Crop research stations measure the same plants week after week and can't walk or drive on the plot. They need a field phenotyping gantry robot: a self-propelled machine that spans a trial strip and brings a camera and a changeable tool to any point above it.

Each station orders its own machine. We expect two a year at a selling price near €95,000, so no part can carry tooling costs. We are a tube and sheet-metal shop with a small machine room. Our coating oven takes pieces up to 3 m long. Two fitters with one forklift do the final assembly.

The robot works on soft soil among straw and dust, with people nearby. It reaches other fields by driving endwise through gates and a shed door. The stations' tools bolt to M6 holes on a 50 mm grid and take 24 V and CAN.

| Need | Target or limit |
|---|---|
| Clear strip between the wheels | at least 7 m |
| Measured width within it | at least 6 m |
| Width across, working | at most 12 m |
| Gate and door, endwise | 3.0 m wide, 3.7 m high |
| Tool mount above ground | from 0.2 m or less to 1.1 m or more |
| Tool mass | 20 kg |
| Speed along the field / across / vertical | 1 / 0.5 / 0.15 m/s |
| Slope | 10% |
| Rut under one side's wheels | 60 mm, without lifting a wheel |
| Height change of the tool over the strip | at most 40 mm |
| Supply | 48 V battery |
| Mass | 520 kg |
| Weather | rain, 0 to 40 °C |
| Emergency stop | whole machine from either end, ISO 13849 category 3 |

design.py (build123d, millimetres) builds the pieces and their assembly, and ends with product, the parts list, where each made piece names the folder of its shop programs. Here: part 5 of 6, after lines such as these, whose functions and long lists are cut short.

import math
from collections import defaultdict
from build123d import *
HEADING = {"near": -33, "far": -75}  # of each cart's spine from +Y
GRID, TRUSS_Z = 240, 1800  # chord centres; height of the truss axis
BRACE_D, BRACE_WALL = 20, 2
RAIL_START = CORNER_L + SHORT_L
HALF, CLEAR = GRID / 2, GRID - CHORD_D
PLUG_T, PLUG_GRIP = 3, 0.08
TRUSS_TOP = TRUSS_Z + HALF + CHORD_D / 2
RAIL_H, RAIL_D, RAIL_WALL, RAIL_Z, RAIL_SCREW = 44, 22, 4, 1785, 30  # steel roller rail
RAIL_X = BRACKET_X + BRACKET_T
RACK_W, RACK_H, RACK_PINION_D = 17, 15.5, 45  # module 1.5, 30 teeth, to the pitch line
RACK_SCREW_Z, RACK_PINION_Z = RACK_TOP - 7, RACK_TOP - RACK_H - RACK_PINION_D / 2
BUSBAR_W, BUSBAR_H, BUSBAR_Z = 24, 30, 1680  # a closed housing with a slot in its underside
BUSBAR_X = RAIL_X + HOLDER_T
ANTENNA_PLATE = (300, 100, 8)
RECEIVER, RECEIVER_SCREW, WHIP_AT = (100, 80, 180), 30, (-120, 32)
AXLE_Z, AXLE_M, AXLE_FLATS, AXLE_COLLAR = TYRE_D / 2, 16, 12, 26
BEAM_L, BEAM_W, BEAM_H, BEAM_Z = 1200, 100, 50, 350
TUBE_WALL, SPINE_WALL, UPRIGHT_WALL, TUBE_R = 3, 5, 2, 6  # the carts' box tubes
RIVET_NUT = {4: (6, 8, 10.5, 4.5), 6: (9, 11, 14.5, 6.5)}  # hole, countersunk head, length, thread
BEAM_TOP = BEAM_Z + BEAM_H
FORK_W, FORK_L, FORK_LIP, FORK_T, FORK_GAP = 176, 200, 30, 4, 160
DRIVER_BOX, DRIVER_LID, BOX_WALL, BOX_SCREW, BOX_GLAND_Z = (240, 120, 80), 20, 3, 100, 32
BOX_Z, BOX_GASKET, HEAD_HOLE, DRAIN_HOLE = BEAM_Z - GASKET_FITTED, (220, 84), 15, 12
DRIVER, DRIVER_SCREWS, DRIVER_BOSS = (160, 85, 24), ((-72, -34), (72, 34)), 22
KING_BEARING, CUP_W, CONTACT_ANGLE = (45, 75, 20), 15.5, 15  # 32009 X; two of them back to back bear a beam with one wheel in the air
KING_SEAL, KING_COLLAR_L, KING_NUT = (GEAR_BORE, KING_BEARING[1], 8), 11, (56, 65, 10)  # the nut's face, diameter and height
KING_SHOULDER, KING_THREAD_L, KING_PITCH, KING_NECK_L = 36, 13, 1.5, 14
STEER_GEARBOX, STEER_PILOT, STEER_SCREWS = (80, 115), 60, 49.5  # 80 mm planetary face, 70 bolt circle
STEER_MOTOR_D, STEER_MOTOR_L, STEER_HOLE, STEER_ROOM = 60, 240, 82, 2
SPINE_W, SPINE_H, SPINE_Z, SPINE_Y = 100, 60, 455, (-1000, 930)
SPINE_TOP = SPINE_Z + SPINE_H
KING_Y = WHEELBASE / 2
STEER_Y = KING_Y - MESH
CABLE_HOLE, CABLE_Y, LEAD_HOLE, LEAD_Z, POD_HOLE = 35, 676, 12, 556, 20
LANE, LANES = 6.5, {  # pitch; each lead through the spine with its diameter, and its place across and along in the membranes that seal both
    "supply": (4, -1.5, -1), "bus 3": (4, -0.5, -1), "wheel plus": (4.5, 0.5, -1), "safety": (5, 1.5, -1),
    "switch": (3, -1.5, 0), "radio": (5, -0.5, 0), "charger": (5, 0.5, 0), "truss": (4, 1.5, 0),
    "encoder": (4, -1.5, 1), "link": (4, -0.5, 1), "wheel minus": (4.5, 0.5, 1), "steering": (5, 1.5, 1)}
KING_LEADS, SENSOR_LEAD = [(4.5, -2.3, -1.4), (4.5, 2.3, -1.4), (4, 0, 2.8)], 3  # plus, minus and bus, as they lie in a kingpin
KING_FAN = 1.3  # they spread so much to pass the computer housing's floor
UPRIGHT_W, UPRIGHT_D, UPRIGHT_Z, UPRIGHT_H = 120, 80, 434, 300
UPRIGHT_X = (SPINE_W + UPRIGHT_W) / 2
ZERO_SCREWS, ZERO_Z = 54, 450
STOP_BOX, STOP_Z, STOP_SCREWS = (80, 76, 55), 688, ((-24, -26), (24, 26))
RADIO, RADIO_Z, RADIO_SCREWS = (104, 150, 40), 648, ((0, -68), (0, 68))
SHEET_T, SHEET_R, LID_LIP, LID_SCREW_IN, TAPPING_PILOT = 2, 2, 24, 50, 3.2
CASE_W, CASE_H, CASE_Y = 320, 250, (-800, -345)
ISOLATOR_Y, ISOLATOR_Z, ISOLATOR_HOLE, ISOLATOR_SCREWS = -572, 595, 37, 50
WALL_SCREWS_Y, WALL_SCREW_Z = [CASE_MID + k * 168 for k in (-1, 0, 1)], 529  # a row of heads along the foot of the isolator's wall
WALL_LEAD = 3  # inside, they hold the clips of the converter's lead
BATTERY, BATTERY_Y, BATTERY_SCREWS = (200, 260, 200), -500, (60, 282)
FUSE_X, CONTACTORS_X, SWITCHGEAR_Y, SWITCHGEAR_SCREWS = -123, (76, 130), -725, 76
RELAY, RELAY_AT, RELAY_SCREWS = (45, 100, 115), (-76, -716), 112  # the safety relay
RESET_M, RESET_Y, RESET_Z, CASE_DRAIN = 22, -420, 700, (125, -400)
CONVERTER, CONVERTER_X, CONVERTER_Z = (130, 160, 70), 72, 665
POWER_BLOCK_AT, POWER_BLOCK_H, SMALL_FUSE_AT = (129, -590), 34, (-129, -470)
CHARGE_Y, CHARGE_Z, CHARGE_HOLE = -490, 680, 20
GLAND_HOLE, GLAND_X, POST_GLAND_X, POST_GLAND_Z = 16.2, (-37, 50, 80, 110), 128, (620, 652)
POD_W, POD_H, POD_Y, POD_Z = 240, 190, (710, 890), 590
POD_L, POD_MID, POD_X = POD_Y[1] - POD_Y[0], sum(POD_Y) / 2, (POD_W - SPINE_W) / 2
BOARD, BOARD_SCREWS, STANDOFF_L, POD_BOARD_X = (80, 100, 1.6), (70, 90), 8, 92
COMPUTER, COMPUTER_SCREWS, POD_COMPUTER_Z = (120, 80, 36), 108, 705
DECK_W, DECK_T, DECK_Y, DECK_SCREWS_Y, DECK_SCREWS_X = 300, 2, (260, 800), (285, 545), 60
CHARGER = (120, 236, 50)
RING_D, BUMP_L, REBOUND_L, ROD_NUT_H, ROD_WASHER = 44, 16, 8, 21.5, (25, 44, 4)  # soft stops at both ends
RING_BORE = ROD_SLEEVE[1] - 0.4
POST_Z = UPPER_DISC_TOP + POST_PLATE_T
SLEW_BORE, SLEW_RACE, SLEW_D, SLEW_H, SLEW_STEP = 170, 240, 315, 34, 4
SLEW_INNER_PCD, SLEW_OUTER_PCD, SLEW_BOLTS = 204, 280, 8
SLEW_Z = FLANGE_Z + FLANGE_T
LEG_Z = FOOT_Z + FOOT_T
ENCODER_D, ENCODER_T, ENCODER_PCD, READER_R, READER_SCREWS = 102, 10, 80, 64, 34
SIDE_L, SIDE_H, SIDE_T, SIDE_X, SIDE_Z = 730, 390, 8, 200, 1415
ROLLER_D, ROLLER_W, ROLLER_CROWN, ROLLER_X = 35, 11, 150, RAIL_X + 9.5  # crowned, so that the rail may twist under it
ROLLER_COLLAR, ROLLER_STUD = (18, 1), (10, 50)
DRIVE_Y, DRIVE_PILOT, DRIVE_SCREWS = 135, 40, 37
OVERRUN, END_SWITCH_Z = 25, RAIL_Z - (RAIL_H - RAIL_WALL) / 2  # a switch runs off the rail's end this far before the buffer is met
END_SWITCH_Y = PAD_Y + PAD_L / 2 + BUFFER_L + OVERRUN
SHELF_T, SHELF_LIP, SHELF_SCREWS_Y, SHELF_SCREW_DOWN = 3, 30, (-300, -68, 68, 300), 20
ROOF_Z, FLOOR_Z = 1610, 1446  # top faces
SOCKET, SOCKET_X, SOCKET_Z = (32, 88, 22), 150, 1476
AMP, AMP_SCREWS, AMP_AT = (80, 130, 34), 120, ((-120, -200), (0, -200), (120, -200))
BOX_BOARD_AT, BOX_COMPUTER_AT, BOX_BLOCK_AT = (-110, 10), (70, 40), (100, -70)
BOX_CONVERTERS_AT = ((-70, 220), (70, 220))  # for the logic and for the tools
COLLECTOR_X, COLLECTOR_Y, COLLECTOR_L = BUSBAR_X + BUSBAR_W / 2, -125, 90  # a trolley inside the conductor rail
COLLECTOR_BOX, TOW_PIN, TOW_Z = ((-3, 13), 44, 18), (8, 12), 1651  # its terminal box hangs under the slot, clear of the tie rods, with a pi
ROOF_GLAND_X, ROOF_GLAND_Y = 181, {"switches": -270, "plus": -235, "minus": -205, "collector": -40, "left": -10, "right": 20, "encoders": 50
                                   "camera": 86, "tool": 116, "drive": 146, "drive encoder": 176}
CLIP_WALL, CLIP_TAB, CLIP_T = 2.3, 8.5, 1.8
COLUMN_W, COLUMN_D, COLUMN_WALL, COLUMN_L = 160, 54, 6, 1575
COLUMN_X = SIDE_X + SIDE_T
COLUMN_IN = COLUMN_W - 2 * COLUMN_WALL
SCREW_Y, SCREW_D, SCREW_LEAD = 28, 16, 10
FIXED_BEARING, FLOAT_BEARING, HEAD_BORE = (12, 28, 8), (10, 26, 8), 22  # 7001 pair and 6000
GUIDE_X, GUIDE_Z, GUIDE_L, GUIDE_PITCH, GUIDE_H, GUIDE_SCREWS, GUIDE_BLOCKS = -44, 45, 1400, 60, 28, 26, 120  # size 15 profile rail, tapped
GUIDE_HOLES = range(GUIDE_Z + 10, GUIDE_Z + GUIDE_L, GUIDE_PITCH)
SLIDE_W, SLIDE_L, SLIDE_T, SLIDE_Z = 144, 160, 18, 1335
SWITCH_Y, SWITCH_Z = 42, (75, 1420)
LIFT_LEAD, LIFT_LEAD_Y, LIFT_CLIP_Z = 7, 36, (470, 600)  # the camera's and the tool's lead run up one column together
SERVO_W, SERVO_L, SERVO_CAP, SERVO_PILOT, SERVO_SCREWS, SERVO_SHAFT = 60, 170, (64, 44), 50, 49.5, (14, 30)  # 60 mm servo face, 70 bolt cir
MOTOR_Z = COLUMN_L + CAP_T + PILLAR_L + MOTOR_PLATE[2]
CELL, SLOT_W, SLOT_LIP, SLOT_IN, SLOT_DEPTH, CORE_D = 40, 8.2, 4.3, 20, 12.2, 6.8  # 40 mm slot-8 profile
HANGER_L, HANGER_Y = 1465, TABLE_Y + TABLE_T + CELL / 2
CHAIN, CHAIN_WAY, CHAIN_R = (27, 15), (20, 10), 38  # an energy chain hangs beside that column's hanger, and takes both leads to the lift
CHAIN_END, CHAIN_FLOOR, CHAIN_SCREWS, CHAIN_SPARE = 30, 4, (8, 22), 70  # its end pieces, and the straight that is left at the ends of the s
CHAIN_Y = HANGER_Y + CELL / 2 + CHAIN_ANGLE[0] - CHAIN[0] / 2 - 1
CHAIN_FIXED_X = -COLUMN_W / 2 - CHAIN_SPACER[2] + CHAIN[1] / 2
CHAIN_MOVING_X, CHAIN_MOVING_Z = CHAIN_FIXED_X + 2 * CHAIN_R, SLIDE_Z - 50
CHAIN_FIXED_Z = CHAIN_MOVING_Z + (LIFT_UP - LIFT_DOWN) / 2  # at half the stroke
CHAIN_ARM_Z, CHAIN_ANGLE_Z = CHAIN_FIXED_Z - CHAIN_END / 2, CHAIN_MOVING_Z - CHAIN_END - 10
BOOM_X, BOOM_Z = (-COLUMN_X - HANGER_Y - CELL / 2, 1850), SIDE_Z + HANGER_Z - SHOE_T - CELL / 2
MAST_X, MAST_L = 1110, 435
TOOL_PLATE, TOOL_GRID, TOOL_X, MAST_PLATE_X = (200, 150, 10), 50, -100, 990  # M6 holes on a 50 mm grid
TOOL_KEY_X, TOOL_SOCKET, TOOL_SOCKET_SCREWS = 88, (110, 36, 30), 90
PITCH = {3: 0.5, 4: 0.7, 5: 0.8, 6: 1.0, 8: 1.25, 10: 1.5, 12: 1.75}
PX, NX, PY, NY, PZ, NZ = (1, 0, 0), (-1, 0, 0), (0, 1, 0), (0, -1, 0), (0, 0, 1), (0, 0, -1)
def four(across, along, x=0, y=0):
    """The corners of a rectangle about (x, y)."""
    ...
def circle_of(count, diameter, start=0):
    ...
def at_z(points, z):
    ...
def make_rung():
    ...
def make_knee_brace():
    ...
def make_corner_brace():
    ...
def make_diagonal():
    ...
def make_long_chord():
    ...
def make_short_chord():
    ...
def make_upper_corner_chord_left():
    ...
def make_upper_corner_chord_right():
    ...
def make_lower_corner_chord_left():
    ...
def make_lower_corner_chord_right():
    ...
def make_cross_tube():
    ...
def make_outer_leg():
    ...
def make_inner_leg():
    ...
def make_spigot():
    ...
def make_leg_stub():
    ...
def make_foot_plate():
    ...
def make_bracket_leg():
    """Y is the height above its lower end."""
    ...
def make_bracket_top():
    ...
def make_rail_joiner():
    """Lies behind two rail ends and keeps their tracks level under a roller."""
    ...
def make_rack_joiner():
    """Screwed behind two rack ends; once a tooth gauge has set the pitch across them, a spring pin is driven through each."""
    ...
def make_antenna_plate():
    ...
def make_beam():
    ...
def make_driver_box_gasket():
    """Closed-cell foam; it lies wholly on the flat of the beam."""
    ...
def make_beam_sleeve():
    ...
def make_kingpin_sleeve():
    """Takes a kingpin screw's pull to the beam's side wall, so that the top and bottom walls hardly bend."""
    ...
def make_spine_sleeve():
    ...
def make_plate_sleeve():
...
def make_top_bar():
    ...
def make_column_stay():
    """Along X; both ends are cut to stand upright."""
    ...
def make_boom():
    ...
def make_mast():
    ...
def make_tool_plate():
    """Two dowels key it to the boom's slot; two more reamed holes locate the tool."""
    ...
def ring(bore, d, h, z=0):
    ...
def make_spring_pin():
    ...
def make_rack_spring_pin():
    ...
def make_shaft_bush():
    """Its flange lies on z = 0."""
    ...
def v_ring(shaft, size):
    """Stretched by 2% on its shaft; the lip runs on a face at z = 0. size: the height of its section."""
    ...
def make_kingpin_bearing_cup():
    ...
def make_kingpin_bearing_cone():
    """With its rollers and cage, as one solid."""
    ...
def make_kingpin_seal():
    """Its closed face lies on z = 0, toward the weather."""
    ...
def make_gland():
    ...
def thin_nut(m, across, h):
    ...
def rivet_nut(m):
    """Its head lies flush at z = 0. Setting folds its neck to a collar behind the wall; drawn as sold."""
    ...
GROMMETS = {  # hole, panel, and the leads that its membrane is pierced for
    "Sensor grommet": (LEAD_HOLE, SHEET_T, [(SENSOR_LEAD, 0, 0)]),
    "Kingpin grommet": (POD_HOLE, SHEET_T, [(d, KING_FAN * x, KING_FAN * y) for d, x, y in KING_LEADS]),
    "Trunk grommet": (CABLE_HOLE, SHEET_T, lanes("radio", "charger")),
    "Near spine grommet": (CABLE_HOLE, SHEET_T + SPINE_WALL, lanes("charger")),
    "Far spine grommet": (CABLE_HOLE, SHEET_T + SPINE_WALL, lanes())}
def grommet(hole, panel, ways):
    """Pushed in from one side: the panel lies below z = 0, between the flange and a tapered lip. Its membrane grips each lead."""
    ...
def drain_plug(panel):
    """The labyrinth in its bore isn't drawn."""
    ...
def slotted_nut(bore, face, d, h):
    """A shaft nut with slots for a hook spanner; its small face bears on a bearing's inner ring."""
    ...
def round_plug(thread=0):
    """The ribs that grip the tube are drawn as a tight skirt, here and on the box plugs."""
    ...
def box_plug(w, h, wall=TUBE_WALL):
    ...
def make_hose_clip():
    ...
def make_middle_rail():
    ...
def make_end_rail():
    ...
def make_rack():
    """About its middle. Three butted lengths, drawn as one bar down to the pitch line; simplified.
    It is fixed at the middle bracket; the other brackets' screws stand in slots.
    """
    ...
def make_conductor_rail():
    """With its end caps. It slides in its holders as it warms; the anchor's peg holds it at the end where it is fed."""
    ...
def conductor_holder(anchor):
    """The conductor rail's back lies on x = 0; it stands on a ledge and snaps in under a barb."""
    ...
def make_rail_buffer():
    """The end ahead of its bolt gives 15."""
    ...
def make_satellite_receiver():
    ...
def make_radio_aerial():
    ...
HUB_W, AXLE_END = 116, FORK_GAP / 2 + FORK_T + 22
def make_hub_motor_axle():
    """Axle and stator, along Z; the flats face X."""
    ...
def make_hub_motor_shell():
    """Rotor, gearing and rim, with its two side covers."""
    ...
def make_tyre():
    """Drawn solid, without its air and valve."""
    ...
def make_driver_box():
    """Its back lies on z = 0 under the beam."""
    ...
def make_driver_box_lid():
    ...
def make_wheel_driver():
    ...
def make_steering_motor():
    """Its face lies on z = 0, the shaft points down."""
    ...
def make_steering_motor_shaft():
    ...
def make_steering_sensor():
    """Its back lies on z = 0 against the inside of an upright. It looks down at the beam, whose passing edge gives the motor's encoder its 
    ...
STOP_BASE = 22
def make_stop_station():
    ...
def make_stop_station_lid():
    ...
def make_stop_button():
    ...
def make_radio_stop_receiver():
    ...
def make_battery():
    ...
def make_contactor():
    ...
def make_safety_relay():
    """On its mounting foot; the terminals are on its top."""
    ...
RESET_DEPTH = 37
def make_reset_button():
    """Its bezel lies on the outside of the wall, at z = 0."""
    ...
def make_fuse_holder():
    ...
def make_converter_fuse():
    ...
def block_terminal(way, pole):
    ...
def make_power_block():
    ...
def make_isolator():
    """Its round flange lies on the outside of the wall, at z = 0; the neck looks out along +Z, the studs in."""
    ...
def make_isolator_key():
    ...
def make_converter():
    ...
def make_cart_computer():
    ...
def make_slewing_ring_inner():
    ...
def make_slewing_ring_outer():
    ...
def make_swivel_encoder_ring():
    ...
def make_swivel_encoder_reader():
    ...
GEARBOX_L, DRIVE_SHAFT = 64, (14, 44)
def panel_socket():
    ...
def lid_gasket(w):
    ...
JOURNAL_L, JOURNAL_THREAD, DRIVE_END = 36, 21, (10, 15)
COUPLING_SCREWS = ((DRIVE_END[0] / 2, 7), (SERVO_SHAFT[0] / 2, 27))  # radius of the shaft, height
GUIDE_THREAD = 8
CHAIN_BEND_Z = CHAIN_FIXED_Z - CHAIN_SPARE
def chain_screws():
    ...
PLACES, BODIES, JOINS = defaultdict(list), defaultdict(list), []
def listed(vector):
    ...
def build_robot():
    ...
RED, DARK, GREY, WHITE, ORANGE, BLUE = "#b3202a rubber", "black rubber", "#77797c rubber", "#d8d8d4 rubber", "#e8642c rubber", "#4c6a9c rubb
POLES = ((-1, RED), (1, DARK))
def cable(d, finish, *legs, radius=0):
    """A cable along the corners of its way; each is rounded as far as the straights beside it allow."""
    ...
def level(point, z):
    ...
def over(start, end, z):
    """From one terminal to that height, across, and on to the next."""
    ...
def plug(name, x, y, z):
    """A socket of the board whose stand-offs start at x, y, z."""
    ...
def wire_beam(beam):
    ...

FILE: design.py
def wire_cart(cart, post, beams, side, name):
    """Gives this cart's halves of the two links between the carts."""
    out, floor, back_wall = -side, SPINE_TOP + SHEET_T, CASE_Y[1]
    motor_top, battery_top, battery_y = SPINE_Z + SPINE_WALL + STEER_MOTOR_L, floor + BATTERY[2] + 10, BATTERY_Y - BATTERY[1] / 2 + 30
    truss = cart.within(Rot(0, 0, -HEADING[name]), "truss")

    def socket(which):
        return plug(which, out * POD_BOARD_X, POD_MID, POD_Z)

    def terminal(way, pole):
        x, y = block_terminal(way, pole)
        return POWER_BLOCK_AT[0] + x, POWER_BLOCK_AT[1] + y, floor + POWER_BLOCK_H - 1

    def relay(across, along):
        return RELAY_AT[0] + 10 * across, RELAY_AT[1] + 13 * along, floor + RELAY[2]

    def trunk(lane, end, z, start=None, above=POD_Z + 50):
        """From a point in the computer housing, or from above the deck, through the spine and down on end in the enclosure."""
        dx, dy = (LANE * place for place in LANES[lane][1:])
        first = over(start, (out * POD_TRUNK[0] + dx, POD_TRUNK[1] + dy, POD_Z - 30), above + dx + 2 * dy) if start else []
        low = SPINE_Z + SPINE_H / 2 - dy
        return [*first, (dx, CABLE_Y + dy, SPINE_TOP + 35), (dx, CABLE_Y + dy, low), (dx, -CABLE_Y - dy, low), *over((dx, -CABLE_Y - dy, floor), end, z)]

    def gland(k, dx=0, dz=0):
        """The corner behind a gland in the front wall, and its outer end."""
        return [(out * GLAND_X[k] + dx, CASE_Y[0] + y, LEAD_Z + dz) for y in (25, -26)]

    def down_kingpin(end, dx, dy):
        """Through the gland on its top, to the wheel driver."""
        return cart.within(body=beams[end > 0].body).at(*[(dx, end * KING_Y + dy, z) for z in (BEAM_TOP + KING_TOP + 25, BEAM_Z, BOX_Z - DRIVER_BOSS + 6)])

    def behind(x, z, dx=0):
        """The corner behind a gland in the back wall."""
        return x + dx, back_wall - 30, z

    def up_post(corner, dx, dy):
        """Out through that gland, between the springs and up the post."""
        x, _, z = corner
        return cart.at((x, back_wall + 50, z), (dx, back_wall + 90 + dx, z + dx), (dx, dy, z + dx)) + post.at((dx, dy, POST_Z))

    def to_rail(dx, z):
        inside, rail, high = HALF - 40 + dx, BUSBAR_X + BUSBAR_W / 2, BUSBAR_Z + 50 + z / 2
        return truss.at((dx, 0, LEG_Z + 20), (inside, 70, LEG_Z + 120), (inside, 70, high), (inside, 500 + dx, high), (rail, 560 + dx, high), (rail, 700, BUSBAR_Z + z), (rail, RAIL_START, BUSBAR_Z + z))

    # battery, fuse, isolator, two contactors in series, distribution block
    fuse, first, second = [[(x, SWITCHGEAR_Y + y, floor + h + 14) for y in (-16, 16)] for x, h in zip((FUSE_X, *CONTACTORS_X), (24, 62, 62))]
    isolator = [(37 - CASE_W / 2, ISOLATOR_Y + y, ISOLATOR_Z + 4) for y in (-10, 10)]
    cable(8, RED, cart.at((-70, battery_y - 8, battery_top - 4), level(fuse[0], battery_top - 4), fuse[0]))
    cable(8, RED, cart.at(*over(fuse[1], isolator[0], ISOLATOR_Z + 40)))
    cable(8, RED, cart.at(*over(isolator[1], first[1], battery_top + 28)))
    cable(8, RED, cart.at(*over(first[0], second[0], floor + 110)))
    cable(8, RED, cart.at(*over(second[1], terminal(0, -1), floor + 110)))
    cable(8, DARK, cart.at((78, battery_y, battery_top - 4), level(terminal(0, 1), battery_top - 4), terminal(0, 1)))

    # converter, through its own fuse
    small_fuse = [(SMALL_FUSE_AT[0], SMALL_FUSE_AT[1] + y, floor + 34) for y in (-16, 16)]
    cable(4.5, RED, cart.at(*over((isolator[1][0], isolator[1][1] + 4, ISOLATOR_Z), small_fuse[0], ISOLATOR_Z)[1:]))
    (plus, plus_out), (minus, minus_out), (low, low_out) = gland(3, -2.6, 1.6), gland(3, 2.6, 1.6), gland(3, 0, -2.4)
    clipped = [(SHEET_T + CLIP_WALL + (WALL_LEAD - CASE_W) / 2, y, WALL_SCREW_Z + CLIP_TAB + WALL_LEAD / 2) for y in (WALL_SCREWS_Y[-1] + 25, WALL_SCREWS_Y[0] - 25)]
    fused = over(small_fuse[1], clipped[0], floor + 55) + over(clipped[1], plus, battery_top + 14)
    for d, finish, way, (x, _, z) in ((WALL_LEAD, RED, fused, plus_out), (3, DARK, over(terminal(5, 1), minus, battery_top + 4), minus_out),
                                      (4, GREY, trunk("supply", low, motor_top + 20, socket("supply")), low_out)):
        y = CASE_Y[0] - 42 + 2 * (z - LEAD_Z)
        cable(d, finish, cart.at(*way, (x, y, z), (x, y, CONVERTER_Z - CONVERTER[1] / 2 + 15)))

    # safety relay: board, stop button, radio stop, reset button, and each contactor's coil and mirror contact
    cable(5, GREY, cart.at(*trunk("safety", relay(1, -1), motor_top + 12, socket("safety"))))
    x, y = side * UPRIGHT_X, -KING_Y - UPRIGHT_D / 2 - STOP_BASE / 2 - 1
    inside, outside = gland(0, out * 2.2)
    cable(4, WHITE, cart.at(*over(relay(1, -3), inside, motor_top + 29), outside, (outside[0], y, LEAD_Z), (x, y, STOP_Z - 95), (x, y, STOP_Z), (x, y - 13, STOP_Z)))
    radio, way = (x, KING_Y - UPRIGHT_D / 2 - 22, RADIO_Z - RADIO[1] / 2 + 14), trunk("radio", relay(-1, -1), motor_top + 4)
    cable(5, WHITE, cart.at(radio, level(radio, way[0][2]), *way))
    reset = out * (CASE_W / 2 - RESET_DEPTH), RESET_Y, RESET_Z
    cable(3, WHITE, cart.at(*over(relay(-1, 1), (reset[0] - out * 14, *reset[1:]), battery_top + 2), reset))
    for k, contactor in enumerate(CONTACTORS_X):
        cable(4, WHITE, cart.at(*over(relay(1, 1.5 + k), (contactor + 14, SWITCHGEAR_Y, floor + 62), floor + 140 + 8 * k)))

    # steering sensors, computer
    inside, outside = gland(0, side * 2.6)
    ways = [*trunk("switch", inside, motor_top + 39, socket("switch 1")), outside], over(socket("switch 2"), (out * POD_SENSOR[0], POD_SENSOR[1], LEAD_Z), POD_Z + 35)
    for end, way in zip((-1, 1), ways):
        y = end * KING_Y - UPRIGHT_D / 4
        cable(SENSOR_LEAD, GREY, cart.at(*way, (way[-1][0], y, LEAD_Z), (x, y, LEAD_Z), (x, y, ZERO_Z + 13)))
    port, riser = (out * (POD_X + POD_W / 2 - SHEET_T - 17), POD_MID + 20, POD_COMPUTER_Z + COMPUTER[1] / 2 - 6), (out * 85, POD_MID - 22, POD_Z + 62)
    cable(5, GREY, cart.at(*over(socket("computer"), port, port[2] + 26)))

    # bus and supply of the steering motors and the wheel drivers
    cable(4, GREY, cart.at(socket("bus 4"), level(socket("bus 4"), POD_Z + 30), *over(riser, (out * 8, STEER_Y + 8, motor_top), motor_top + 30)))
    cable(4, GREY, cart.at(*trunk("bus 3", (out * 8, 8 - STEER_Y, motor_top), motor_top + 49, socket("bus 3"))))
    cable(5, DARK, cart.at(*over(terminal(3, 0), (out * 14, -12 - STEER_Y, motor_top), battery_top + 16)))
    cable(5, DARK, cart.at(*trunk("steering", terminal(4, 0), battery_top + 6, (0, STEER_Y - 14, motor_top), motor_top + 44)))
    inside, outside = gland(2)
    y, z, (d, _, dy) = -KING_Y - 62, LEAD_Z + 62, KING_LEADS[2]
    cable(d, GREY, cart.at(*over((side * 4, -STEER_Y - 4, motor_top), inside, motor_top + 22), outside, (outside[0], y, LEAD_Z), (0, y, z), (0, dy - KING_Y, z)), down_kingpin(-1, 0, dy))
    cable(d, GREY, cart.at(*over((side * 8, STEER_Y, motor_top), (0, KING_Y + KING_FAN * dy, POD_Z - 3), motor_top + 22)), down_kingpin(1, 0, dy))
    for (pole, finish), (d, dx, dy), lane in zip(POLES, KING_LEADS, ("wheel plus", "wheel minus")):
        y, z = -KING_Y - 45, LEAD_Z + 45
        inside, outside = gland(1, dx)
        cable(d, finish, cart.at(*over(terminal(1, pole), inside, battery_top + 9 + dx), outside, (outside[0], y - dx * out, LEAD_Z), (dx, y, z), (dx, dy - KING_Y, z)), down_kingpin(-1, dx, dy))
        way = trunk(lane, terminal(2, pole), battery_top + 12, (KING_FAN * dx, KING_Y + KING_FAN * dy, POD_Z - 3), POD_Z + 75)
        cable(d, finish, cart.at(*reversed(way)), down_kingpin(1, dx, dy))
    for beam in beams:
        wire_beam(beam)

    # up the post: swivel encoder, stop link and CAN link; the near cart feeds the conductor rail, the far one the satellite receiver
    lower, upper = POST_GLAND_Z
    corner = behind(-POST_GLAND_X, lower, -2.4)
    cable(4, GREY, cart.at(*trunk("encoder", corner, battery_top + 18, socket("bus 1"))), up_post(corner, -2.6, -14), post.at((-2.6, -14, SLEW_Z + 12), (-2.6, 12 - READER_R, SLEW_Z + 12)))
    links, stop, data = [], behind(-POST_GLAND_X, upper, -2.1), behind(-POST_GLAND_X, upper, 2.8)
    for d, finish, way, dx, x in ((5.5, WHITE, over(relay(-1, 3), stop, battery_top + 8), -18, 50 - HALF), (4, GREY, trunk("link", data, battery_top + 30, socket("link")), -12, 56 - HALF)):
        lying = TRUSS_Z - HALF + (BRACE_D + d) / 2 + 0.2  # on the truss's lower braces
        along = [(x, out * y, z) for y, z in ((60, LEG_Z + 120), (60, lying + 47), (300, lying + 47), (400, lying))]
        links.append((d, finish, cart.at(*way) + up_post(way[-1], dx, 0) + truss.at((dx, 0, LEG_Z + 20), *along)))
    if name == "near":
        corner = behind(-POST_GLAND_X, lower, 2.4)
        cable(4, GREY, cart.at(*trunk("truss", corner, battery_top + 24, socket("rail"))), up_post(corner, 2.2, -4), to_rail(0, 0))
        cable(5, DARK, cart.at(*over((0, battery_y, battery_top), (POST_GLAND_X, CHARGE_Y, CHARGE_Z), battery_top + 20), (CASE_W / 2, CHARGE_Y, CHARGE_Z)))
        for (pole, finish), z in zip(POLES, POST_GLAND_Z):
            corner = behind(POST_GLAND_X, z)
            cable(6.5, finish, cart.at(terminal(6, pole), level(terminal(6, pole), z), corner), up_post(corner, 4 * pole, 8), to_rail(8 * pole, 9 * pole))
    else:
        plate, whip_y, corner = TRUSS_TOP + PLUG_T, HALF + WHIP_AT[1], behind(POST_GLAND_X, lower)  # the fourth gland is plugged
        cable(4, GREY, cart.at(*trunk("truss", corner, battery_top + 24, socket("bus 2"))), up_post(corner, 2.2, -4),
              truss.at((0, 0, LEG_Z + 20), (3, 75, LEG_Z + 120), (3, 75, plate - 130), (3, HALF, plate - 70), (3, HALF, plate + ANTENNA_PLATE[2])))
        cable(3, DARK, truss.at((WHIP_AT[0], whip_y, plate), (WHIP_AT[0], whip_y, plate - 25), (-HALF / 2, whip_y + 4, plate - 25), (-3, HALF, plate - 25), (-3, HALF, plate + ANTENNA_PLATE[2])))
        way = trunk("charger", (0, battery_y, battery_top), battery_top + 20)
        cable(5, DARK, cart.at((way[0][0], (sum(DECK_SCREWS_Y) + CHARGER[1]) / 2, way[0][2]), *way))
    return links


def wire_carriage(carriage):
    top, gland_top = FLOOR_Z + AMP[2] + 12, ROOF_Z + 26
    window = BUSBAR_Z - BUSBAR_H / 2 - 7  # under the conductor rail
    heights, switches = iter(range(ROOF_Z - 36, FLOOR_Z, -3)), (f"switch {k + 1}" for k in range(6))

    def socket(which):
        return plug(which, *BOX_BOARD_AT, FLOOR_Z - SHELF_T)

    def driver(k, x):
        return AMP_AT[k][0] + x, AMP_AT[k][1] + 30, top

    def terminal(way, pole=0):
        x, y = block_terminal(way, pole)
        return BOX_BLOCK_AT[0] + x, BOX_BLOCK_AT[1] + y, FLOOR_Z + POWER_BLOCK_H

    def port(x, y):
        return BOX_COMPUTER_AT[0] + x, BOX_COMPUTER_AT[1] + y, FLOOR_Z + COMPUTER[2]

    def to_roof(start, which, dx=0, dy=0, side=1):
        """From a plug in the box up through a gland."""
        return over(start, (side * ROOF_GLAND_X + dx, side * ROOF_GLAND_Y[which] + dy, gland_top), next(heights))

    def to_window(way):
        return [*way, level(way[-1], window), (math.copysign(COLUMN_X + 20, way[-1][0]), way[-1][1], window)]

    # collector, lift motors, carriage motor
    trolley = carriage.within(Pos(COLLECTOR_X, COLLECTOR_Y, TOW_Z), "collector")
    for d, finish, start, which, end, x, z in ((6.5, RED, terminal(0, -1), "plus", -1, 1, 4), (6.5, DARK, terminal(0, 1), "minus", -1, 9, -3), (4, GREY, socket("collector"), "collector", 1, 5, -3)):
        way = to_roof(start, which)
        cable(d, finish, carriage.at(*way, level(way[-1], window + z / 2)), trolley.at((x, end * COLLECTOR_BOX[1] / 2, z)))
    plug_x, plug_z = COLUMN_X + SCREW_Y - SERVO_W / 2 - 14, SIDE_Z + MOTOR_Z + SERVO_L + 13
    for k, (side, which, middle, arch) in enumerate(((-1, "left", (20, 2450), ((-60, 2980), (-110, plug_z))), (1, "right", (115, 2500), ((95, 2980), (115, plug_z))))):
        for d, finish, way, dy, slack, clip in ((7, ORANGE, to_roof(driver(k, -20), which), -6, 0, 7), (4.5, BLUE, to_roof(driver(k, -7), "encoders", 0, 2.25 * side), 7, 1, 9)):
            y, gap = way[-1][1], SIDE_X - CLIP_WALL - clip / 2
            rise = [(ROOF_GLAND_X, y, z) for z in (ROOF_Z - 10, gland_top, gland_top + 7)] + [(gap, y, z) for z in (gland_top + 29, gland_top + 45, TRUSS_TOP + 20, TRUSS_TOP + 130)]
            cable(d, finish, carriage.at(*way[:-1], *rise, (middle[0] - 90 * slack, y, middle[1]), *[(x + 35 * slack, dy, z) for x, z in arch], (side * plug_x, dy, plug_z)), radius=300)
    x, z = COLUMN_X + GEARBOX_L + SERVO_L - 13, RACK_PINION_Z - SERVO_W / 2 - 14
    cable(7, ORANGE, carriage.at(*to_window(to_roof(driver(2, -20), "drive")), (x, DRIVE_Y - 6, window - 10), (x, DRIVE_Y - 6, z)))
    cable(4.5, BLUE, carriage.at(*to_window(to_roof(driver(2, -7), "drive encoder", 0, -2)), (x, DRIVE_Y + 7, window - 10), (x, DRIVE_Y + 7, z)))

    # limit switches
    tail = RAIL_X + RAIL_D + 58
    for y, which, dy in ((-END_SWITCH_Y, "switches", -3), (END_SWITCH_Y, "drive encoder", 2.8)):
        cable(3, GREY, carriage.at(*to_window(to_roof(socket(next(switches)), which, 0, dy)), (tail + 20, y, window + 20), (tail + 20, y, END_SWITCH_Z), (tail, y, END_SWITCH_Z)))
    for side in (-1, 1):
        x, tail = side * (COLUMN_X + SWITCH_Y), -side * (COLUMN_IN / 2 + 56)
        for z, dx, clear in zip(SWITCH_Z, (-2.2, 2.2), (20, 26)):
            way, y = to_window(to_roof(socket(next(switches)), "switches", dx, 2 * side, side)), tail - side * clear
            rise = [(x, y, window)]
            if SIDE_Z + z > TRUSS_TOP:  # up the column's back
                behind = [(6, 10, window), (6, 10, TRUSS_TOP - 115), (-4, 10, TRUSS_TOP - 85), (-4, -8, TRUSS_TOP - 45), (-4, -8, SIDE_Z + z - 260), (-4, 20, SIDE_Z + z - 190)]
                rise = [(side * (COLUMN_X + out), -side * (COLUMN_W / 2 + aside), height) for out, aside, height in behind] + [(x, y, SIDE_Z + z - 50)]
            cable(3, GREY, carriage.at(*way, *rise, (x, y, SIDE_Z + z), (x, tail, SIDE_Z + z)))

    # camera and tool: up the right column, over the arm, through the energy chain, over the hanger's top and down its side
    hanger_x, hanger_top, mast_top = COLUMN_X + HANGER_Y, SIDE_Z + SLIDE_Z + SLIDE_L / 2, BOOM_Z + CELL / 2 + MAST_L
    riser, beside, z = COLUMN_X + LIFT_LEAD_Y, (CELL + LIFT_LEAD) / 2, BOOM_Z + (CELL + TOOL_SOCKET[2]) / 2
    to_camera = [(hanger_x + 120, beside, BOOM_Z), (MAST_X, beside, BOOM_Z), (MAST_X, beside, mast_top + 20), (MAST_X, 10, mast_top + 91), (MAST_X + 30, 10, mast_top + 91)]
    to_tool = [(hanger_x - 120, beside, BOOM_Z), (TOOL_X + 150, beside, BOOM_Z), (TOOL_X + 70, 70, z), (TOOL_X, 70, z), (TOOL_X, TOOL_SOCKET[1] / 2, z)]
    payload = [(-SOCKET_X, SIDE_L / 2 - inward, SOCKET_Z + 14) for inward in (0, 30)]
    for k, (which, start, end) in enumerate((("camera", [port(30, 20)], to_camera), ("tool", payload, to_tool))):
        x, y, down = COLUMN_X + CHAIN_Y + (k - 0.5) * CHAIN_WAY[0] / 2, COLUMN_W / 2 + CLIP_WALL + (k + 0.5) * LIFT_LEAD, (hanger_x - (k - 0.5) * LIFT_LEAD, CELL + LIFT_LEAD / 2)
        low, arch, top_arch = SIDE_Z + CHAIN_BEND_Z - CHAIN_R, SIDE_Z + CHAIN_FIXED_Z + 70 + 10 * k, hanger_top + 45 + 10 * k
        fixed = [(riser, y, window), (riser, y, SIDE_Z + LIFT_CLIP_Z[1] + 15), (riser, y + 12, SIDE_Z + CHAIN_ARM_Z - 30), (riser, y + 12, arch), (riser + 50, y + 12, arch),
                 (x, -CHAIN_FIXED_X, arch), (x, -CHAIN_FIXED_X, low), (x, -CHAIN_MOVING_X, low)]
        moving = [(x, -CHAIN_MOVING_X, SIDE_Z + CHAIN_MOVING_Z), (x, -CHAIN_MOVING_X, top_arch), (*down, top_arch), (*down, BOOM_Z)]
        way = to_roof(start[-1], which)
        cable(LIFT_LEAD, DARK, carriage.at(*start[:-1], *way, level(way[-1], window), *fixed), carriage.within(body="lift").at(*moving, *end), radius=CHAIN_R)

    # inside the box
    (logic, middle), (tools, _) = BOX_CONVERTERS_AT
    y, z = middle - CONVERTER[1] / 2 + 15, FLOOR_Z + 22
    for d, start, x, above in ((4, socket("supply"), logic - 25, 62), (5, terminal(4), logic + 25, 68), (5, terminal(5), tools - 25, 62)):
        cable(d, DARK, carriage.at(*over(start, (x, y - 22, z), FLOOR_Z + above), (x, y, z)))
    for k in range(3):
        cable(6, DARK, carriage.at(*over(terminal(k + 1), driver(k, 20), top + 24 + 7 * k)))
        cable(4, GREY, carriage.at(*over(socket(f"bus {k + 1}"), driver(k, 7), top + 16 + 5 * k)))
    cable(5, GREY, carriage.at(*over(socket("computer"), port(-30, -20), top + 14)))
    for end in (-1, 1):
        x, wall = -end * SOCKET_X, end * SIDE_L / 2
        cable(4, GREY, carriage.at(*over(port(10 * end, 20 * end), (x, wall - end * 45, SOCKET_Z), top + 50), (x, wall, SOCKET_Z)))
        cable(5.5, DARK, carriage.at((tools + 30 + 10 * end, y, z), *over((tools + 30 + 10 * end, y - 22, z), (x, wall - end * 55, SOCKET_Z - 12), top + 42), (x, wall, SOCKET_Z - 12)))


# ---------------------------------------------------------------- what each piece is
ALLOY, EXTRUDED, SHEET, STEEL = "aluminium 6061-T6", "aluminium 6063-T6", "aluminium 5052-H32", "structural steel S355"
BLACK, BRIGHT, PLATED = "black paint", "aluminium", "zinc steel"
MADE = [
    (ALLOY, "#202225 paint", "Rung, Knee brace, Corner brace, Diagonal, Long chord, Short chord, Cross tube, Outer leg, Inner leg, Upper corner chord left, "
                             "Upper corner chord right, Lower corner chord left, Lower corner chord right"),
    (ALLOY, BRIGHT, "Spigot, Foot plate, Bracket leg, Bracket top, Rail joiner, Antenna plate, Kingpin housing, Post flange, Side plate, Drive side plate, "
                    "Head block, Heel block, Bearing cap, Motor pillar, Motor plate, Lift slide, Lift table, Boom shoe, Tool plate"),
    (ALLOY, BLACK, "Post, Post foot, Post cap"),
    (ALLOY, "#4a4d52 paint", "Lower spring plate, Upper spring plate"),
    (ALLOY, "grey anodised aluminium", "Rod sleeve"),
    (EXTRUDED, BRIGHT, "Column, Chain column, Chain angle, Lift hanger, Top bar, Column stay, Boom, Mast"),
    (SHEET, BRIGHT, "Deck, Enclosure left, Enclosure right, Enclosure front, Enclosure back, Enclosure lid, Computer housing left, Computer housing right, Housing wall, "
                    "Housing lid, Carriage roof, Carriage floor, End panel, Chain arm"),
    (SHEET, "#8a909c paint", "Service door"),
    (SHEET, BLACK, "Column cover, Pinion cover"),
    (STEEL, BLACK, "Beam, Spine, Beam sleeve, Kingpin sleeve, Spine sleeve, Plate sleeve, Front upright left, Front upright right, Rear upright left, Rear upright right, "
                   "Steering stop, Pinion bridge"),
    (STEEL, PLATED, "Rack joiner"),
    ("alloy steel 42CrMo4", PLATED, "Kingpin, Steering gear, Steering pinion"),  # tempered bar; the teeth are induction hardened
    ("steel C45", PLATED, "Leg stub, Swivel stop"),
    ("stainless steel 304", "stainless steel", "Fork crown, Fork cheek, Tow fork"),
    ("stainless steel 303", "stainless steel", "Eccentric bush, Seal collar, Kingpin collar"),
    ("acetal (POM)", "black plastic", "Spring bush, Guide pad"),
    ("spring steel", PLATED, "Post spring"),
    ("foam", "black rubber", "Driver box gasket"),
    ("FR4", "green", "Cart board, Carriage board"),
    (STEEL, BLACK, "Gearbox well"),
]
STANDARDS = {"Cap screw": "ISO4762", "Button screw": "ISO7380", "Countersunk screw": "ISO10642", "Set screw": "ISO4026", "Tapping screw": "TAPPING", "Nut": "ISO4032",
             "Lock nut": "ISO10511", "Washer": "ISO7089", "Threaded rod": "ROD", "Standoff": "STANDOFF", "Dowel pin": "ISO2338"}


def threads(points, d, way, depth, pitch=0, male=False):
    return [{"male": male, "d": d, "pitch": pitch or PITCH[d], "from": listed(p), "to": listed(Vector(p) + Vector(way) * depth)} for p in points]


def bought(name, material, finish, grams, *thread_lists):
    return {"bought": name, "material": material, "finish": finish, "grams": grams, **({"threads": sum(thread_lists, [])} if thread_lists else {})}

def bought_units():
    hub = "geared hub motor 48 V 350 W, 30 N m, Hall sensors, spring-applied brake, 6 inch rim"
    steer = "planetary gear motor 48 V 100 W 250:1, 68 N m at 12 rpm, 170 N m peak, with spring-applied brake, encoder and CAN driver"
    servo = "servo motor 60 mm 48 V 400 W, 1.27 N m, with encoder and 24 V brake"
    geared = "servo motor 60 mm 48 V 400 W with encoder, 24 V brake and planetary gearbox 10:1"
    rack = "rack and pinion set module 1.5: rack 17 x 17 in three lengths of 530 teeth with ends cut for butting, pinion 30 teeth with keyed hub"
    screw, guide = "ball screw and nut 16 x 10, thread 1539 long, 10.8 kN", "profile rail 15, 1400 long, tapped from below, with two standard carriages, 11.4 kN"
    slew, box = "slewing ring 170 x 315 x 34, aluminium with polymer sliding elements, 2.5 kN m", "junction box 240 x 120 x 80, IP65, with captive lid screws"
    stop, isolator = "emergency stop station 80 x 76, 40 mm head, 2 NC, 24 V 6 A", "battery isolator switch 48 V 100 A with key"
    busbar = "enclosed conductor rail, two poles 48 V 60 A and four signal poles, with end caps, sliding holders and collector trolley"
    rail, roller = "roller rail 44 x 22 x 4, zinc-plated C section with hardened tracks, 2500 long", "sealed stud track roller 35 x 11, crowned R150, stud M10 x 50, 1.5 kN"
    encoder = "absolute magnetic encoder, ring 102 with reader, 24 V"
    king, heel, head = "taper roller bearing 32009 X, 45 x 75 x 20, 80 kN static", "sealed ball bearing 10 x 26 x 8", "sealed angular contact bearing 7001-2RS, 12 x 28 x 8"
    plastic, origin = "black plastic", [(0, 0, 0)]
    return {
        "Cable gland": {"bought": "GLAND M16", "finish": "light grey plastic"},
        "Gland nut": bought("hex lock nut M16x1.5, 19 across flats, 2.8 high", "brass", "nickel", 3, threads(origin, 16, PZ, 2.8, 1.5)),
        **{name: bought(f"push-in EPDM membrane grommet IP66 for a {hole} mm hole, {panel} mm panel, pierced for {len(leads)} lead{'s' * (len(leads) > 1)}", "rubber EPDM", DARK, round(hole ** 2 / 180, 1))
           | {"flexible": True} for name, (hole, panel, leads) in GROMMETS.items()},
        "Switch nut": bought("thin panel nut M12x1, hexagon 17, 4 thick", "brass", "nickel", 4, threads(origin, 12, PZ, 4, 1)),
        **{name: bought(f"push-in rubber drain and breather plug for a 12 mm hole, {panel} mm panel", "rubber", DARK, 1.2) | {"flexible": True}
           for name, panel in (("Box drain", BOX_WALL), ("Floor drain", SHEET_T))},
        "Bush washer": bought("thick washer DIN 7349 M10, 10.5 x 25 x 4", "steel", PLATED, 13),
        "Slot washer": bought("hardened thick washer DIN 6340 M8, 8.4 x 23 x 4", "steel", PLATED, 11),
        "Slot nut": bought("T-slot nut for profile, slot 8, M8, with ball", "steel", PLATED, 12.6, threads([(0, 0, 1.2)], 8, NZ, 7.6)),
        "Spring pin": bought("spring pin ISO 8752 8 x 24", "spring steel", "blackened steel", 5.6),
        "Rack spring pin": bought("spring pin ISO 8752 5 x 24", "spring steel", "blackened steel", 2.3),
        "Shaft bush": bought("flanged plain bush 20 x 23 x 16.5, flange 30", "acetal (POM)", plastic, 3),
        "Bump ring": bought(f"cellular polyurethane buffer ring 44 x {BUMP_L} for a 30 mm rod", "polyurethane foam", "#d9c98f plastic", 7),
        "Rebound ring": bought(f"polyurethane spring ring 90 Shore A, 44 x {REBOUND_L} for a 30 mm rod", "polyurethane rubber", plastic, 8),
        **{name: bought(f"V-ring seal V-{shaft}A, NBR", "rubber NBR", DARK, grams) for name, shaft, grams in (("V-ring", 18, 0.8), ("Motor seal", 60, 6), ("Gearbox seal", 80, 11))},
        "Kingpin seal": bought("radial shaft seal with dust lip 55 x 75 x 8, NBR", "rubber NBR", DARK, 26),
        "Energy chain end": bought("energy chain 10 x 20 inside, radius 38, 850 long, with two end pieces tapped M4", "PA6", plastic, 8, threads(chain_screws(), 4, NX, CHAIN_FLOOR)),
        "Chain spacer": bought("spacer sleeve 6.4 x 15 x 6", "aluminium", BRIGHT, 2.3),
        "Brush strip": bought("self-adhesive two-row strip brush, cut to length, 118 mm nylon back, 15 mm bristles", "PA6", plastic, 310) | {"flexible": True},
        "Glide strip": bought("self-adhesive nylon glide strip 24 x 3", "PA6", plastic, 11),
        **{f"Rivet nut M{m}": bought(f"blind rivet nut M{m}, countersunk head, sheet 1.5 to 3.5", "steel", PLATED, m * m / 11, threads([(0, 0, -length)], m, PZ, thread))
           for m, (_, _, length, thread) in RIVET_NUT.items()},
        **{f"P-clip {d}": bought(f"cushioned steel cable clip for a {d} mm lead, M5 eye", "steel", PLATED, 5) for d in (3, 7, 9, 14)},
        **{f"{profile} cable tie": bought(f"UV-stabilised black cable tie, 4.8 wide, {length} long", "PA6", plastic, 2) | {"flexible": True} for profile, length in (("Boom", 200), ("Hanger", 300))},
        **{f"{box} gasket": bought("self-adhesive EPDM foam tape 10 x 3", "EPDM foam", DARK, 1.5) for box in ("Enclosure", "Housing")},
        "Door gasket": bought("self-adhesive EPDM foam tape 16 x 3", "EPDM foam", DARK, 6),
        "Kingpin nut": bought("self-locking shaft nut M45x1.5", "steel", PLATED, 120, threads(origin, KING_BEARING[0], PZ, KING_NUT[2], KING_PITCH)),
        "Screw nut": bought("self-locking shaft nut M12x1", "steel", "blackened steel", 12, threads(origin, FIXED_BEARING[0], PZ, 8, 1)),
        "Roller": bought(roller, "bearing steel", "ground steel", 50),
        "Roller stud": bought(roller, "bearing steel", "ground steel", 60, threads([(0, 0, ROLLER_W + ROLLER_COLLAR[1] + ROLLER_STUD[1])], ROLLER_STUD[0], NZ, 24, male=True)),
        "Middle rail": bought(rail + ", middle length", "steel C45", PLATED, 6260), "End rail": bought(rail + ", end length", "steel C45", PLATED, 6260),
        "Heel bearing outer": bought(heel, "bearing steel", "ground steel", 14), "Heel bearing inner": bought(heel, "bearing steel", "ground steel", 7),
        "Kingpin bearing cup": bought(king, "bearing steel", "ground steel", 105), "Kingpin bearing cone": bought(king, "bearing steel", "ground steel", 235),
        "Head bearing outer": bought(head, "bearing steel", "ground steel", 14), "Head bearing inner": bought(head, "bearing steel", "ground steel", 7),
        "Leg plug": bought("ribbed tube plug for round tube 50 x 3", "LDPE", plastic, 11),
        "Threaded leg insert": bought("ribbed tube insert for round tube 50 x 3, with steel nut M10", "PA6-GF30", plastic, 40, threads([(0, 0, PLUG_T)], 10, NZ, PLUG_T + 18)),
        "Beam plug": bought("ribbed tube plug 100 x 50 x 3", "LDPE", plastic, 22),
        "Spine plug": bought("ribbed tube plug 100 x 60 x 5", "LDPE", plastic, 26),
        "Upright plug": bought("ribbed tube plug 120 x 80 x 2", "LDPE", plastic, 38),
        "Hose clip": bought("worm drive hose clip 40 to 60", "stainless steel 304", "stainless steel", 20) | {"flexible": True},
        "Rack": bought(rack, "steel C45", "blackened steel", 14200), "Rack pinion": bought(rack, "steel C45", "blackened steel", 290, threads([(-16, 0, RACK_W + 10)], 6, PX, 9)),
        "Conductor rail": bought(busbar, "PVC", plastic, 7000), "Collector": bought(busbar, "PA6", plastic, 160),
        "Conductor holder": bought(busbar, "PA6", plastic, 7), "Conductor anchor": bought(busbar, "PA6", plastic, 7),
        "Rail buffer": bought("stop buffer 48 x 33 x 20, cellular polyurethane with steel sleeve, 15 mm stroke", "polyurethane foam", plastic, 22),
        "Lift buffer": bought("stop buffer 26 x 25 x 40, polyurethane with steel sleeve", "polyurethane", plastic, 30),
        "Satellite receiver": bought("RTK satellite receiver with antenna and inertial sensor, 24 V 4 W", "ASA", "light grey plastic", 900,
                                     threads([(-RECEIVER_SCREW, 0, 0), (RECEIVER_SCREW, 0, 0)], 6, PZ, 14)),
        "Radio aerial": bought("stud-mount aerial 2.4 GHz, M8", "ASA", "white plastic", 60, threads(origin, 8, NZ, ANTENNA_PLATE[2], male=True)),
        "Hub motor axle": bought(hub, "steel", PLATED, 2100, *[threads([(0, 0, way * FORK_GAP / 2)], AXLE_M, (0, 0, way), AXLE_END - FORK_GAP / 2, 2, True) for way in (-1, 1)]),
        "Hub motor shell": bought(hub, "aluminium", BRIGHT, 2300), "Tyre": bought("block-tread air tyre 300 x 110 for a 6 inch rim", "rubber", "#2b2b2b rubber", 1500),
        "Driver box": bought(box, "ABS", "#b4b9c2 plastic", 230, threads(at_z(DRIVER_SCREWS, -DRIVER_BOSS), 4, PZ, 12)),
        "Driver box lid": bought(box, "ABS", "#b4b9c2 plastic", 130),
        "Wheel driver": bought("two-channel brushless motor driver 48 V 2 x 20 A with CAN and brake outputs", "aluminium", "black paint", 380),
        "Steering motor": bought(steer, "steel", "black paint", 3970, threads(at_z(four(STEER_SCREWS, STEER_SCREWS), 0), 6, PZ, 10)),
        "Steering motor shaft": bought(steer, "steel", "bright steel", 230),
        "Steering sensor": bought("diffuse photoelectric sensor 24 V with background suppression, 20 to 100 mm", "PBT", plastic, 110, threads([(x, 0, 0) for x in (-ZERO_SCREWS / 2, ZERO_SCREWS / 2)], 6, PZ, 15)),
        "Stop station": bought(stop, "ABS", plastic, 70, threads([(0, -STOP_BOX[1] / 2, STOP_BASE / 2 + 1)], 16, PY, 3, 1.5)),
        "Stop station lid": bought(stop, "ABS", "#f2c40f plastic", 55), "Stop button": bought(stop, "PA6", "#d21f2b plastic", 45),
        "Radio stop receiver": bought("radio stop and remote receiver 24 V 3 W, two safety relays", "ABS", "#9a9ca0 plastic", 400),
        "Battery": bought("LiFePO4 battery 48 V 30 Ah with protection board, thermistor, fused charging port and 100 A terminals", "ABS", plastic, 12500),
        "Contactor": bought("DC contactor 48 V 100 A, coil 24 V 6 W with suppressor, mirror contact and switched precharge", "PA6-GF30", plastic, 420),
        "Safety relay": bought("configurable safety relay 24 V 3 W, PL e: three two-channel inputs with test pulses, monitored reset, contactor feedback, five outputs", "PC", "#f2c40f plastic", 300),
        "Reset button": bought("flush push button 22 mm, 24 V 2 A, IP65", "stainless steel 304", "stainless steel", 34, threads(origin, RESET_M, NZ, 16, 1, True)),
        "Reset nut": bought("thin panel nut M22x1, hexagon 25, 3 thick", "brass", "nickel", 5, threads(origin, RESET_M, PZ, 3, 1)),
        "Fuse holder": bought("bolt-down fuse 58 V 80 A in its holder", "PA6-GF30", plastic, 90),
        "Converter fuse": bought("bolt-down fuse 58 V 10 A in its holder", "PA6-GF30", plastic, 60),
        "Charging socket": bought("touch-proof panel socket with cover, 60 V 16 A", "PA6", "#3a3c44 plastic", 70),
        "Power block": bought("two-pole distribution block 100 A, seven ways, with fuses", "PA6", "light grey plastic", 170),
        "Isolator": bought(isolator, "PA6-GF30", plastic, 130),
        "Isolator key": bought(isolator, "PA6", "#d21f2b plastic", 15),
        "Converter": bought("DC converter 48 V to 24 V 240 W, IP67", "aluminium", "#26282a paint", 1100),
        "Cart computer": bought("fanless computer 24 V 12 W with two CAN ports", "aluminium", "black paint", 420, threads([(x, 0, 0) for x in (-COMPUTER_SCREWS / 2, COMPUTER_SCREWS / 2)], 4, PZ, 10)),
        "Carriage computer": bought("fanless computer 24 V 20 W with three CAN ports and a powered camera port", "aluminium", "black paint", 420),
        "Charger": bought("sealed battery charger 48 V 6 A, with its own earthed and fused mains inlet", "aluminium", "black paint", 1500),
        "Slewing ring inner": bought(slew, "aluminium", "black paint", 1800, threads(at_z(circle_of(SLEW_BOLTS, SLEW_INNER_PCD, 22.5), 0), 8, PZ, 22)),
        "Slewing ring outer": bought(slew, "aluminium", "black paint", 2300, threads(at_z(circle_of(SLEW_BOLTS, SLEW_OUTER_PCD, 22.5), SLEW_H), 8, NZ, 20)),
        "Swivel encoder ring": bought(encoder, "steel", "bright steel", 380), "Swivel encoder reader": bought(encoder, "PBT", plastic, 40),
        "Lift servo": bought(servo, "aluminium", "black paint", 1660, threads(at_z(four(SERVO_SCREWS, SERVO_SCREWS), 0), 5, PZ, 10)),
        "Lift servo cap": bought(servo, "aluminium", "grey paint", 150), "Lift servo shaft": bought(servo, "steel", "bright steel", 85),
        "Carriage servo": bought(geared, "aluminium", "black paint", 2700, threads(at_z(four(DRIVE_SCREWS, DRIVE_SCREWS), 0), 5, PZ, 10)),
        "Carriage servo shaft": bought(geared, "steel", "bright steel", 100),
        "Limit switch": bought("inductive switch M12x1, 24 V, 4 mm range on all metals", "brass", "nickel", 30, threads(origin, 12, PZ, 40, 1, True)),
        "Servo driver": bought("servo driver 48 V 10 A, 30 A peak, with CAN, brake output and safe torque off", "aluminium", "black paint", 330),
        "Vent": bought("louvred vent strip 24 x 150 with filter mat and gasket", "ABS", plastic, 9),
        "Payload socket": bought("industrial panel socket with cover, 24 V 10 A and CAN", "PA6", "#3a3c44 plastic", 70),
        "Tool socket": bought("surface-mounted industrial socket with cover, 24 V 10 A and CAN", "PA6", "#3a3c44 plastic", 90),
        "Ball screw": bought(screw, "bearing steel", "bright steel", 2350, threads([(0, 0, JOURNAL_L)], FIXED_BEARING[0], NZ, JOURNAL_THREAD, 1, True)),
        "Ball nut": bought(screw, "bearing steel", "grey steel", 240),
        "Coupling": bought("jaw coupling 30 x 34 with set screws, bores 10 and 14, 7 N m", "aluminium", BRIGHT, 50,
                           *[threads([(0, 15, z)], 4, NY, 15 - r) for r, z in COUPLING_SCREWS]),
        "Guide rail": bought(guide, "bearing steel", "ground steel", 2030, threads([(0, 0, z - GUIDE_Z) for z in GUIDE_HOLES], 5, PY, GUIDE_THREAD)),
        "Guide block": bought(guide, "bearing steel", "ground steel", 180, threads([(x, GUIDE_H, z) for x, z in four(GUIDE_SCREWS, GUIDE_SCREWS)], 4, NY, 6)),
        "Camera": bought("outdoor colour camera 24 V 5 W on its foot", "aluminium", "black paint", 450),
    }


def piece_list():
    pieces = {name: {"folder": name.lower().replace(" ", "_"), "material": material, "finish": finish} for material, finish, names in MADE for name in names.split(", ")}
    pieces["Kingpin"]["threads"] = threads([(0, 0, KING_TOP)], KING_BEARING[0], NZ, KING_THREAD_L, KING_PITCH, True) + threads([(0, 0, KING_TOP)], 16, NZ, KING_NECK_L, 1.5)
    pieces |= {name: {"bought": f"{STANDARDS[family]} {size}"} for name in PLACES for family, _, size in [name.rpartition(" ")] if family in STANDARDS}
    return pieces | bought_units()


def copies(name, shape):
    return [place * shape for place in PLACES[name]]


def tree_order(joints, root="truss"):
    """Each joint after the one that carries it."""
    return [j for joint in joints if joint["on"] == root for j in (joint, *tree_order(joints, joint["moves"]))]


if __name__ == "__main__":
    robot = build_robot()
    assembly = Compound(children=[
        *copies("Outer leg", make_outer_leg()),  # Outer leg
        *copies("Rung", make_rung()),  # Rung
        *copies("Knee brace", make_knee_brace()),  # Knee brace
        *copies("Corner brace", make_corner_brace()),  # Corner brace
        *copies("Inner leg", make_inner_leg()),  # Inner leg
        *copies("Lower corner chord left", make_lower_corner_chord_left()),  # Lower corner chord left
        *copies("Upper corner chord left", make_upper_corner_chord_left()),  # Upper corner chord left
        *copies("Lower corner chord right", make_lower_corner_chord_right()),  # Lower corner chord right
        *copies("Upper corner chord right", make_upper_corner_chord_right()),  # Upper corner chord right
        *copies("Cross tube", make_cross_tube()),  # Cross tube
        *copies("Diagonal", make_diagonal()),  # Diagonal
        *copies("Short chord", make_short_chord()),  # Short chord
        *copies("Long chord", make_long_chord()),  # Long chord
        *copies("Spigot", make_spigot()),  # Spigot
        *copies("Antenna plate", make_antenna_plate()),  # Antenna plate
        *copies("Bracket top", make_bracket_top()),  # Bracket top
        *copies("Bracket leg", make_bracket_leg()),  # Bracket leg
        *copies("Rail joiner", make_rail_joiner()),  # Rail joiner
        *copies("Rack joiner", make_rack_joiner()),  # Rack joiner
        *copies("Spine", make_spine()),  # Spine
        *copies("Front upright left", make_front_upright_left()),  # Front upright left
        *copies("Rear upright left", make_rear_upright_left()),  # Rear upright left
        *copies("Gearbox well", make_gearbox_well()),  # Gearbox well
        *copies("Pinion bridge", make_pinion_bridge()),  # Pinion bridge
        *copies("Steering stop", make_steering_stop()),  # Steering stop
        *copies("Spine sleeve", make_spine_sleeve()),  # Spine sleeve
        *copies("Plate sleeve", make_plate_sleeve()),  # Plate sleeve
        *copies("Kingpin housing", make_kingpin_housing()),  # Kingpin housing
        *copies("Steering pinion", make_steering_pinion()),  # Steering pinion
        *copies("Beam", make_beam()),  # Beam
        *copies("Beam sleeve", make_beam_sleeve()),  # Beam sleeve
        *copies("Kingpin sleeve", make_kingpin_sleeve()),  # Kingpin sleeve
        *copies("Kingpin", make_kingpin()),  # Kingpin
        *copies("Steering gear", make_steering_gear()),  # Steering gear
        *copies("Kingpin collar", make_kingpin_collar()),  # Kingpin collar
        *copies("Pinion cover", make_pinion_cover()),  # Pinion cover
        *copies("Fork crown", make_fork_crown()),  # Fork crown
        *copies("Fork cheek", make_fork_cheek()),  # Fork cheek
        *copies("Driver box gasket", make_driver_box_gasket()),  # Driver box gasket
        *copies("Deck", make_deck()),  # Deck
        *copies("Computer housing left", make_computer_housing_left()),  # Computer housing left
        *copies("Housing wall", make_housing_wall()),  # Housing wall
        *copies("Cart board", make_cart_board()),  # Cart board
        *copies("Housing lid", make_housing_lid()),  # Housing lid
        *copies("Enclosure left", make_enclosure_left()),  # Enclosure left
        *copies("Enclosure front", make_enclosure_front()),  # Enclosure front
        *copies("Enclosure back", make_enclosure_back()),  # Enclosure back
        *copies("Enclosure lid", make_enclosure_lid()),  # Enclosure lid
        *copies("Lower spring plate", make_lower_spring_plate()),  # Lower spring plate
        *copies("Rod sleeve", make_rod_sleeve()),  # Rod sleeve
        *copies("Post spring", make_post_spring()),  # Post spring
        *copies("Post foot", make_post_foot()),  # Post foot
        *copies("Post", make_post()),  # Post
        *copies("Post cap", make_post_cap()),  # Post cap
        *copies("Upper spring plate", make_upper_spring_plate()),  # Upper spring plate
        *copies("Spring bush", make_spring_bush()),  # Spring bush
        *copies("Post flange", make_post_flange()),  # Post flange
        *copies("Swivel stop", make_swivel_stop()),  # Swivel stop
        *copies("Foot plate", make_foot_plate()),  # Foot plate
        *copies("Leg stub", make_leg_stub()),  # Leg stub
        *copies("Front upright right", make_front_upright_right()),  # Front upright right
        *copies("Rear upright right", make_rear_upright_right()),  # Rear upright right
        *copies("Computer housing right", make_computer_housing_right()),  # Computer housing right
        *copies("Enclosure right", make_enclosure_right()),  # Enclosure right
        *copies("Carriage roof", make_carriage_roof()),  # Carriage roof
        *copies("Tow fork", make_tow_fork()),  # Tow fork
        *copies("Side plate", make_side_plate()),  # Side plate
        *copies("Eccentric bush", make_eccentric_bush()),  # Eccentric bush
        *copies("Guide pad", make_guide_pad()),  # Guide pad
        *copies("Drive side plate", make_drive_side_plate()),  # Drive side plate
        *copies("End panel", make_end_panel()),  # End panel
        *copies("Carriage floor", make_carriage_floor()),  # Carriage floor
        *copies("Carriage board", make_carriage_board()),  # Carriage board
        *copies("Service door", make_service_door()),  # Service door
        *copies("Column", make_column()),  # Column
        *copies("Chain column", make_chain_column()),  # Chain column
        *copies("Chain arm", make_chain_arm()),  # Chain arm
        *copies("Chain angle", make_chain_angle()),  # Chain angle
        *copies("Lift slide", make_lift_slide()),  # Lift slide
        *copies("Heel block", make_heel_block()),  # Heel block
        *copies("Head block", make_head_block()),  # Head block
        *copies("Bearing cap", make_bearing_cap()),  # Bearing cap
        *copies("Seal collar", make_seal_collar()),  # Seal collar
        *copies("Motor pillar", make_motor_pillar()),  # Motor pillar
        *copies("Motor plate", make_motor_plate()),  # Motor plate
        *copies("Top bar", make_top_bar()),  # Top bar
        *copies("Column stay", make_column_stay()),  # Column stay
        *copies("Column cover", make_column_cover()),  # Column cover
        *copies("Lift table", make_lift_table()),  # Lift table
        *copies("Lift hanger", make_lift_hanger()),  # Lift hanger
        *copies("Boom shoe", make_boom_shoe()),  # Boom shoe
        *copies("Boom", make_boom()),  # Boom
        *copies("Mast", make_mast()),  # Mast
        *copies("Tool plate", make_tool_plate()),  # Tool plate
        *copies("Leg plug", round_plug()),  # Leg plug
        *copies("Threaded leg insert", round_plug(10)),  # Threaded leg insert
        *copies("Hose clip", make_hose_clip()),  # Hose clip
        *copies("Satellite receiver", make_satellite_receiver()),  # Satellite receiver
        *copies("Radio aerial", make_radio_aerial()),  # Radio aerial
        *copies("Rail buffer", make_rail_buffer()),  # Rail buffer
        *copies("End rail", make_end_rail()),  # End rail
        *copies("Middle rail", make_middle_rail()),  # Middle rail
        *copies("Rack", make_rack()),  # Rack
        *copies("Conductor rail", make_conductor_rail()),  # Conductor rail
        *copies("Conductor anchor", conductor_holder(True)),  # Conductor anchor
        *copies("Conductor holder", conductor_holder(False)),  # Conductor holder
        *copies("Rivet nut M6", rivet_nut(6)),  # Rivet nut M6
        *copies("Rivet nut M4", rivet_nut(4)),  # Rivet nut M4
        *copies("Spine plug", box_plug(SPINE_W, SPINE_H, SPINE_WALL)),  # Spine plug
        *copies("Near spine grommet", grommet(*GROMMETS["Near spine grommet"])),  # Near spine grommet
        *copies("Far spine grommet", grommet(*GROMMETS["Far spine grommet"])),  # Far spine grommet
        *copies("Gearbox seal", v_ring(STEER_GEARBOX[0], 8)),  # Gearbox seal
        *copies("Motor seal", v_ring(STEER_MOTOR_D, 6)),  # Motor seal
        *copies("Sensor grommet", grommet(*GROMMETS["Sensor grommet"])),  # Sensor grommet
        *copies("Steering sensor", make_steering_sensor()),  # Steering sensor
        *copies("Upright plug", box_plug(UPRIGHT_W, UPRIGHT_D, UPRIGHT_WALL)),  # Upright plug
        *copies("Kingpin bearing cup", make_kingpin_bearing_cup()),  # Kingpin bearing cup
        *copies("Kingpin bearing cone", make_kingpin_bearing_cone()),  # Kingpin bearing cone
        *copies("Kingpin seal", make_kingpin_seal()),  # Kingpin seal
        *copies("Spring pin", make_spring_pin()),  # Spring pin
        *copies("Rack spring pin", make_rack_spring_pin()),  # Rack spring pin
        *copies("Shaft bush", make_shaft_bush()),  # Shaft bush
        *copies("Steering motor", make_steering_motor()),  # Steering motor
        *copies("Steering motor shaft", make_steering_motor_shaft()),  # Steering motor shaft
        *copies("Beam plug", box_plug(BEAM_W, BEAM_H)),  # Beam plug
        *copies("Hub motor axle", make_hub_motor_axle()),  # Hub motor axle
        *copies("Hub motor shell", make_hub_motor_shell()),  # Hub motor shell
        *copies("Tyre", make_tyre()),  # Tyre
        *copies("Driver box", make_driver_box()),  # Driver box
        *copies("Wheel driver", make_wheel_driver()),  # Wheel driver
        *copies("Cable gland", make_gland()),  # Cable gland
        *copies("Gland nut", thin_nut(16, 19, 2.8)),  # Gland nut
        *copies("Driver box lid", make_driver_box_lid()),  # Driver box lid
        *copies("Box drain", drain_plug(BOX_WALL)),  # Box drain
        *copies("Floor drain", drain_plug(SHEET_T)),  # Floor drain
        *copies("Kingpin nut", slotted_nut(KING_BEARING[0], *KING_NUT)),  # Kingpin nut
        *copies("Stop station", make_stop_station()),  # Stop station
        *copies("Stop station lid", make_stop_station_lid()),  # Stop station lid
        *copies("Stop button", make_stop_button()),  # Stop button
        *copies("Radio stop receiver", make_radio_stop_receiver()),  # Radio stop receiver
        *copies("Trunk grommet", grommet(*GROMMETS["Trunk grommet"])),  # Trunk grommet
        *copies("Kingpin grommet", grommet(*GROMMETS["Kingpin grommet"])),  # Kingpin grommet
        *copies("Cart computer", make_cart_computer()),  # Cart computer
        *copies("Housing gasket", lid_gasket(POD_W)),  # Housing gasket
        *copies("Converter", make_converter()),  # Converter
        *copies("Isolator", make_isolator()),  # Isolator
        *copies("Isolator key", make_isolator_key()),  # Isolator key
        *copies("Fuse holder", make_fuse_holder()),  # Fuse holder
        *copies("Contactor", make_contactor()),  # Contactor
        *copies("Safety relay", make_safety_relay()),  # Safety relay
        *copies("Reset button", make_reset_button()),  # Reset button
        *copies("Reset nut", thin_nut(RESET_M, 25, 3)),  # Reset nut
        *copies("Power block", make_power_block()),  # Power block
        *copies("Converter fuse", make_converter_fuse()),  # Converter fuse
        *copies("Charging socket", panel_socket()),  # Charging socket
        *copies("Battery", make_battery()),  # Battery
        *copies("Enclosure gasket", lid_gasket(CASE_W)),  # Enclosure gasket
        *copies("Bump ring", ring(RING_BORE, RING_D, BUMP_L)),  # Bump ring
        *copies("Rebound ring", ring(RING_BORE, RING_D, REBOUND_L)),  # Rebound ring
        *copies("Swivel encoder reader", make_swivel_encoder_reader()),  # Swivel encoder reader
        *copies("Slewing ring inner", make_slewing_ring_inner()),  # Slewing ring inner
        *copies("Slewing ring outer", make_slewing_ring_outer()),  # Slewing ring outer
        *copies("Swivel encoder ring", make_swivel_encoder_ring()),  # Swivel encoder ring
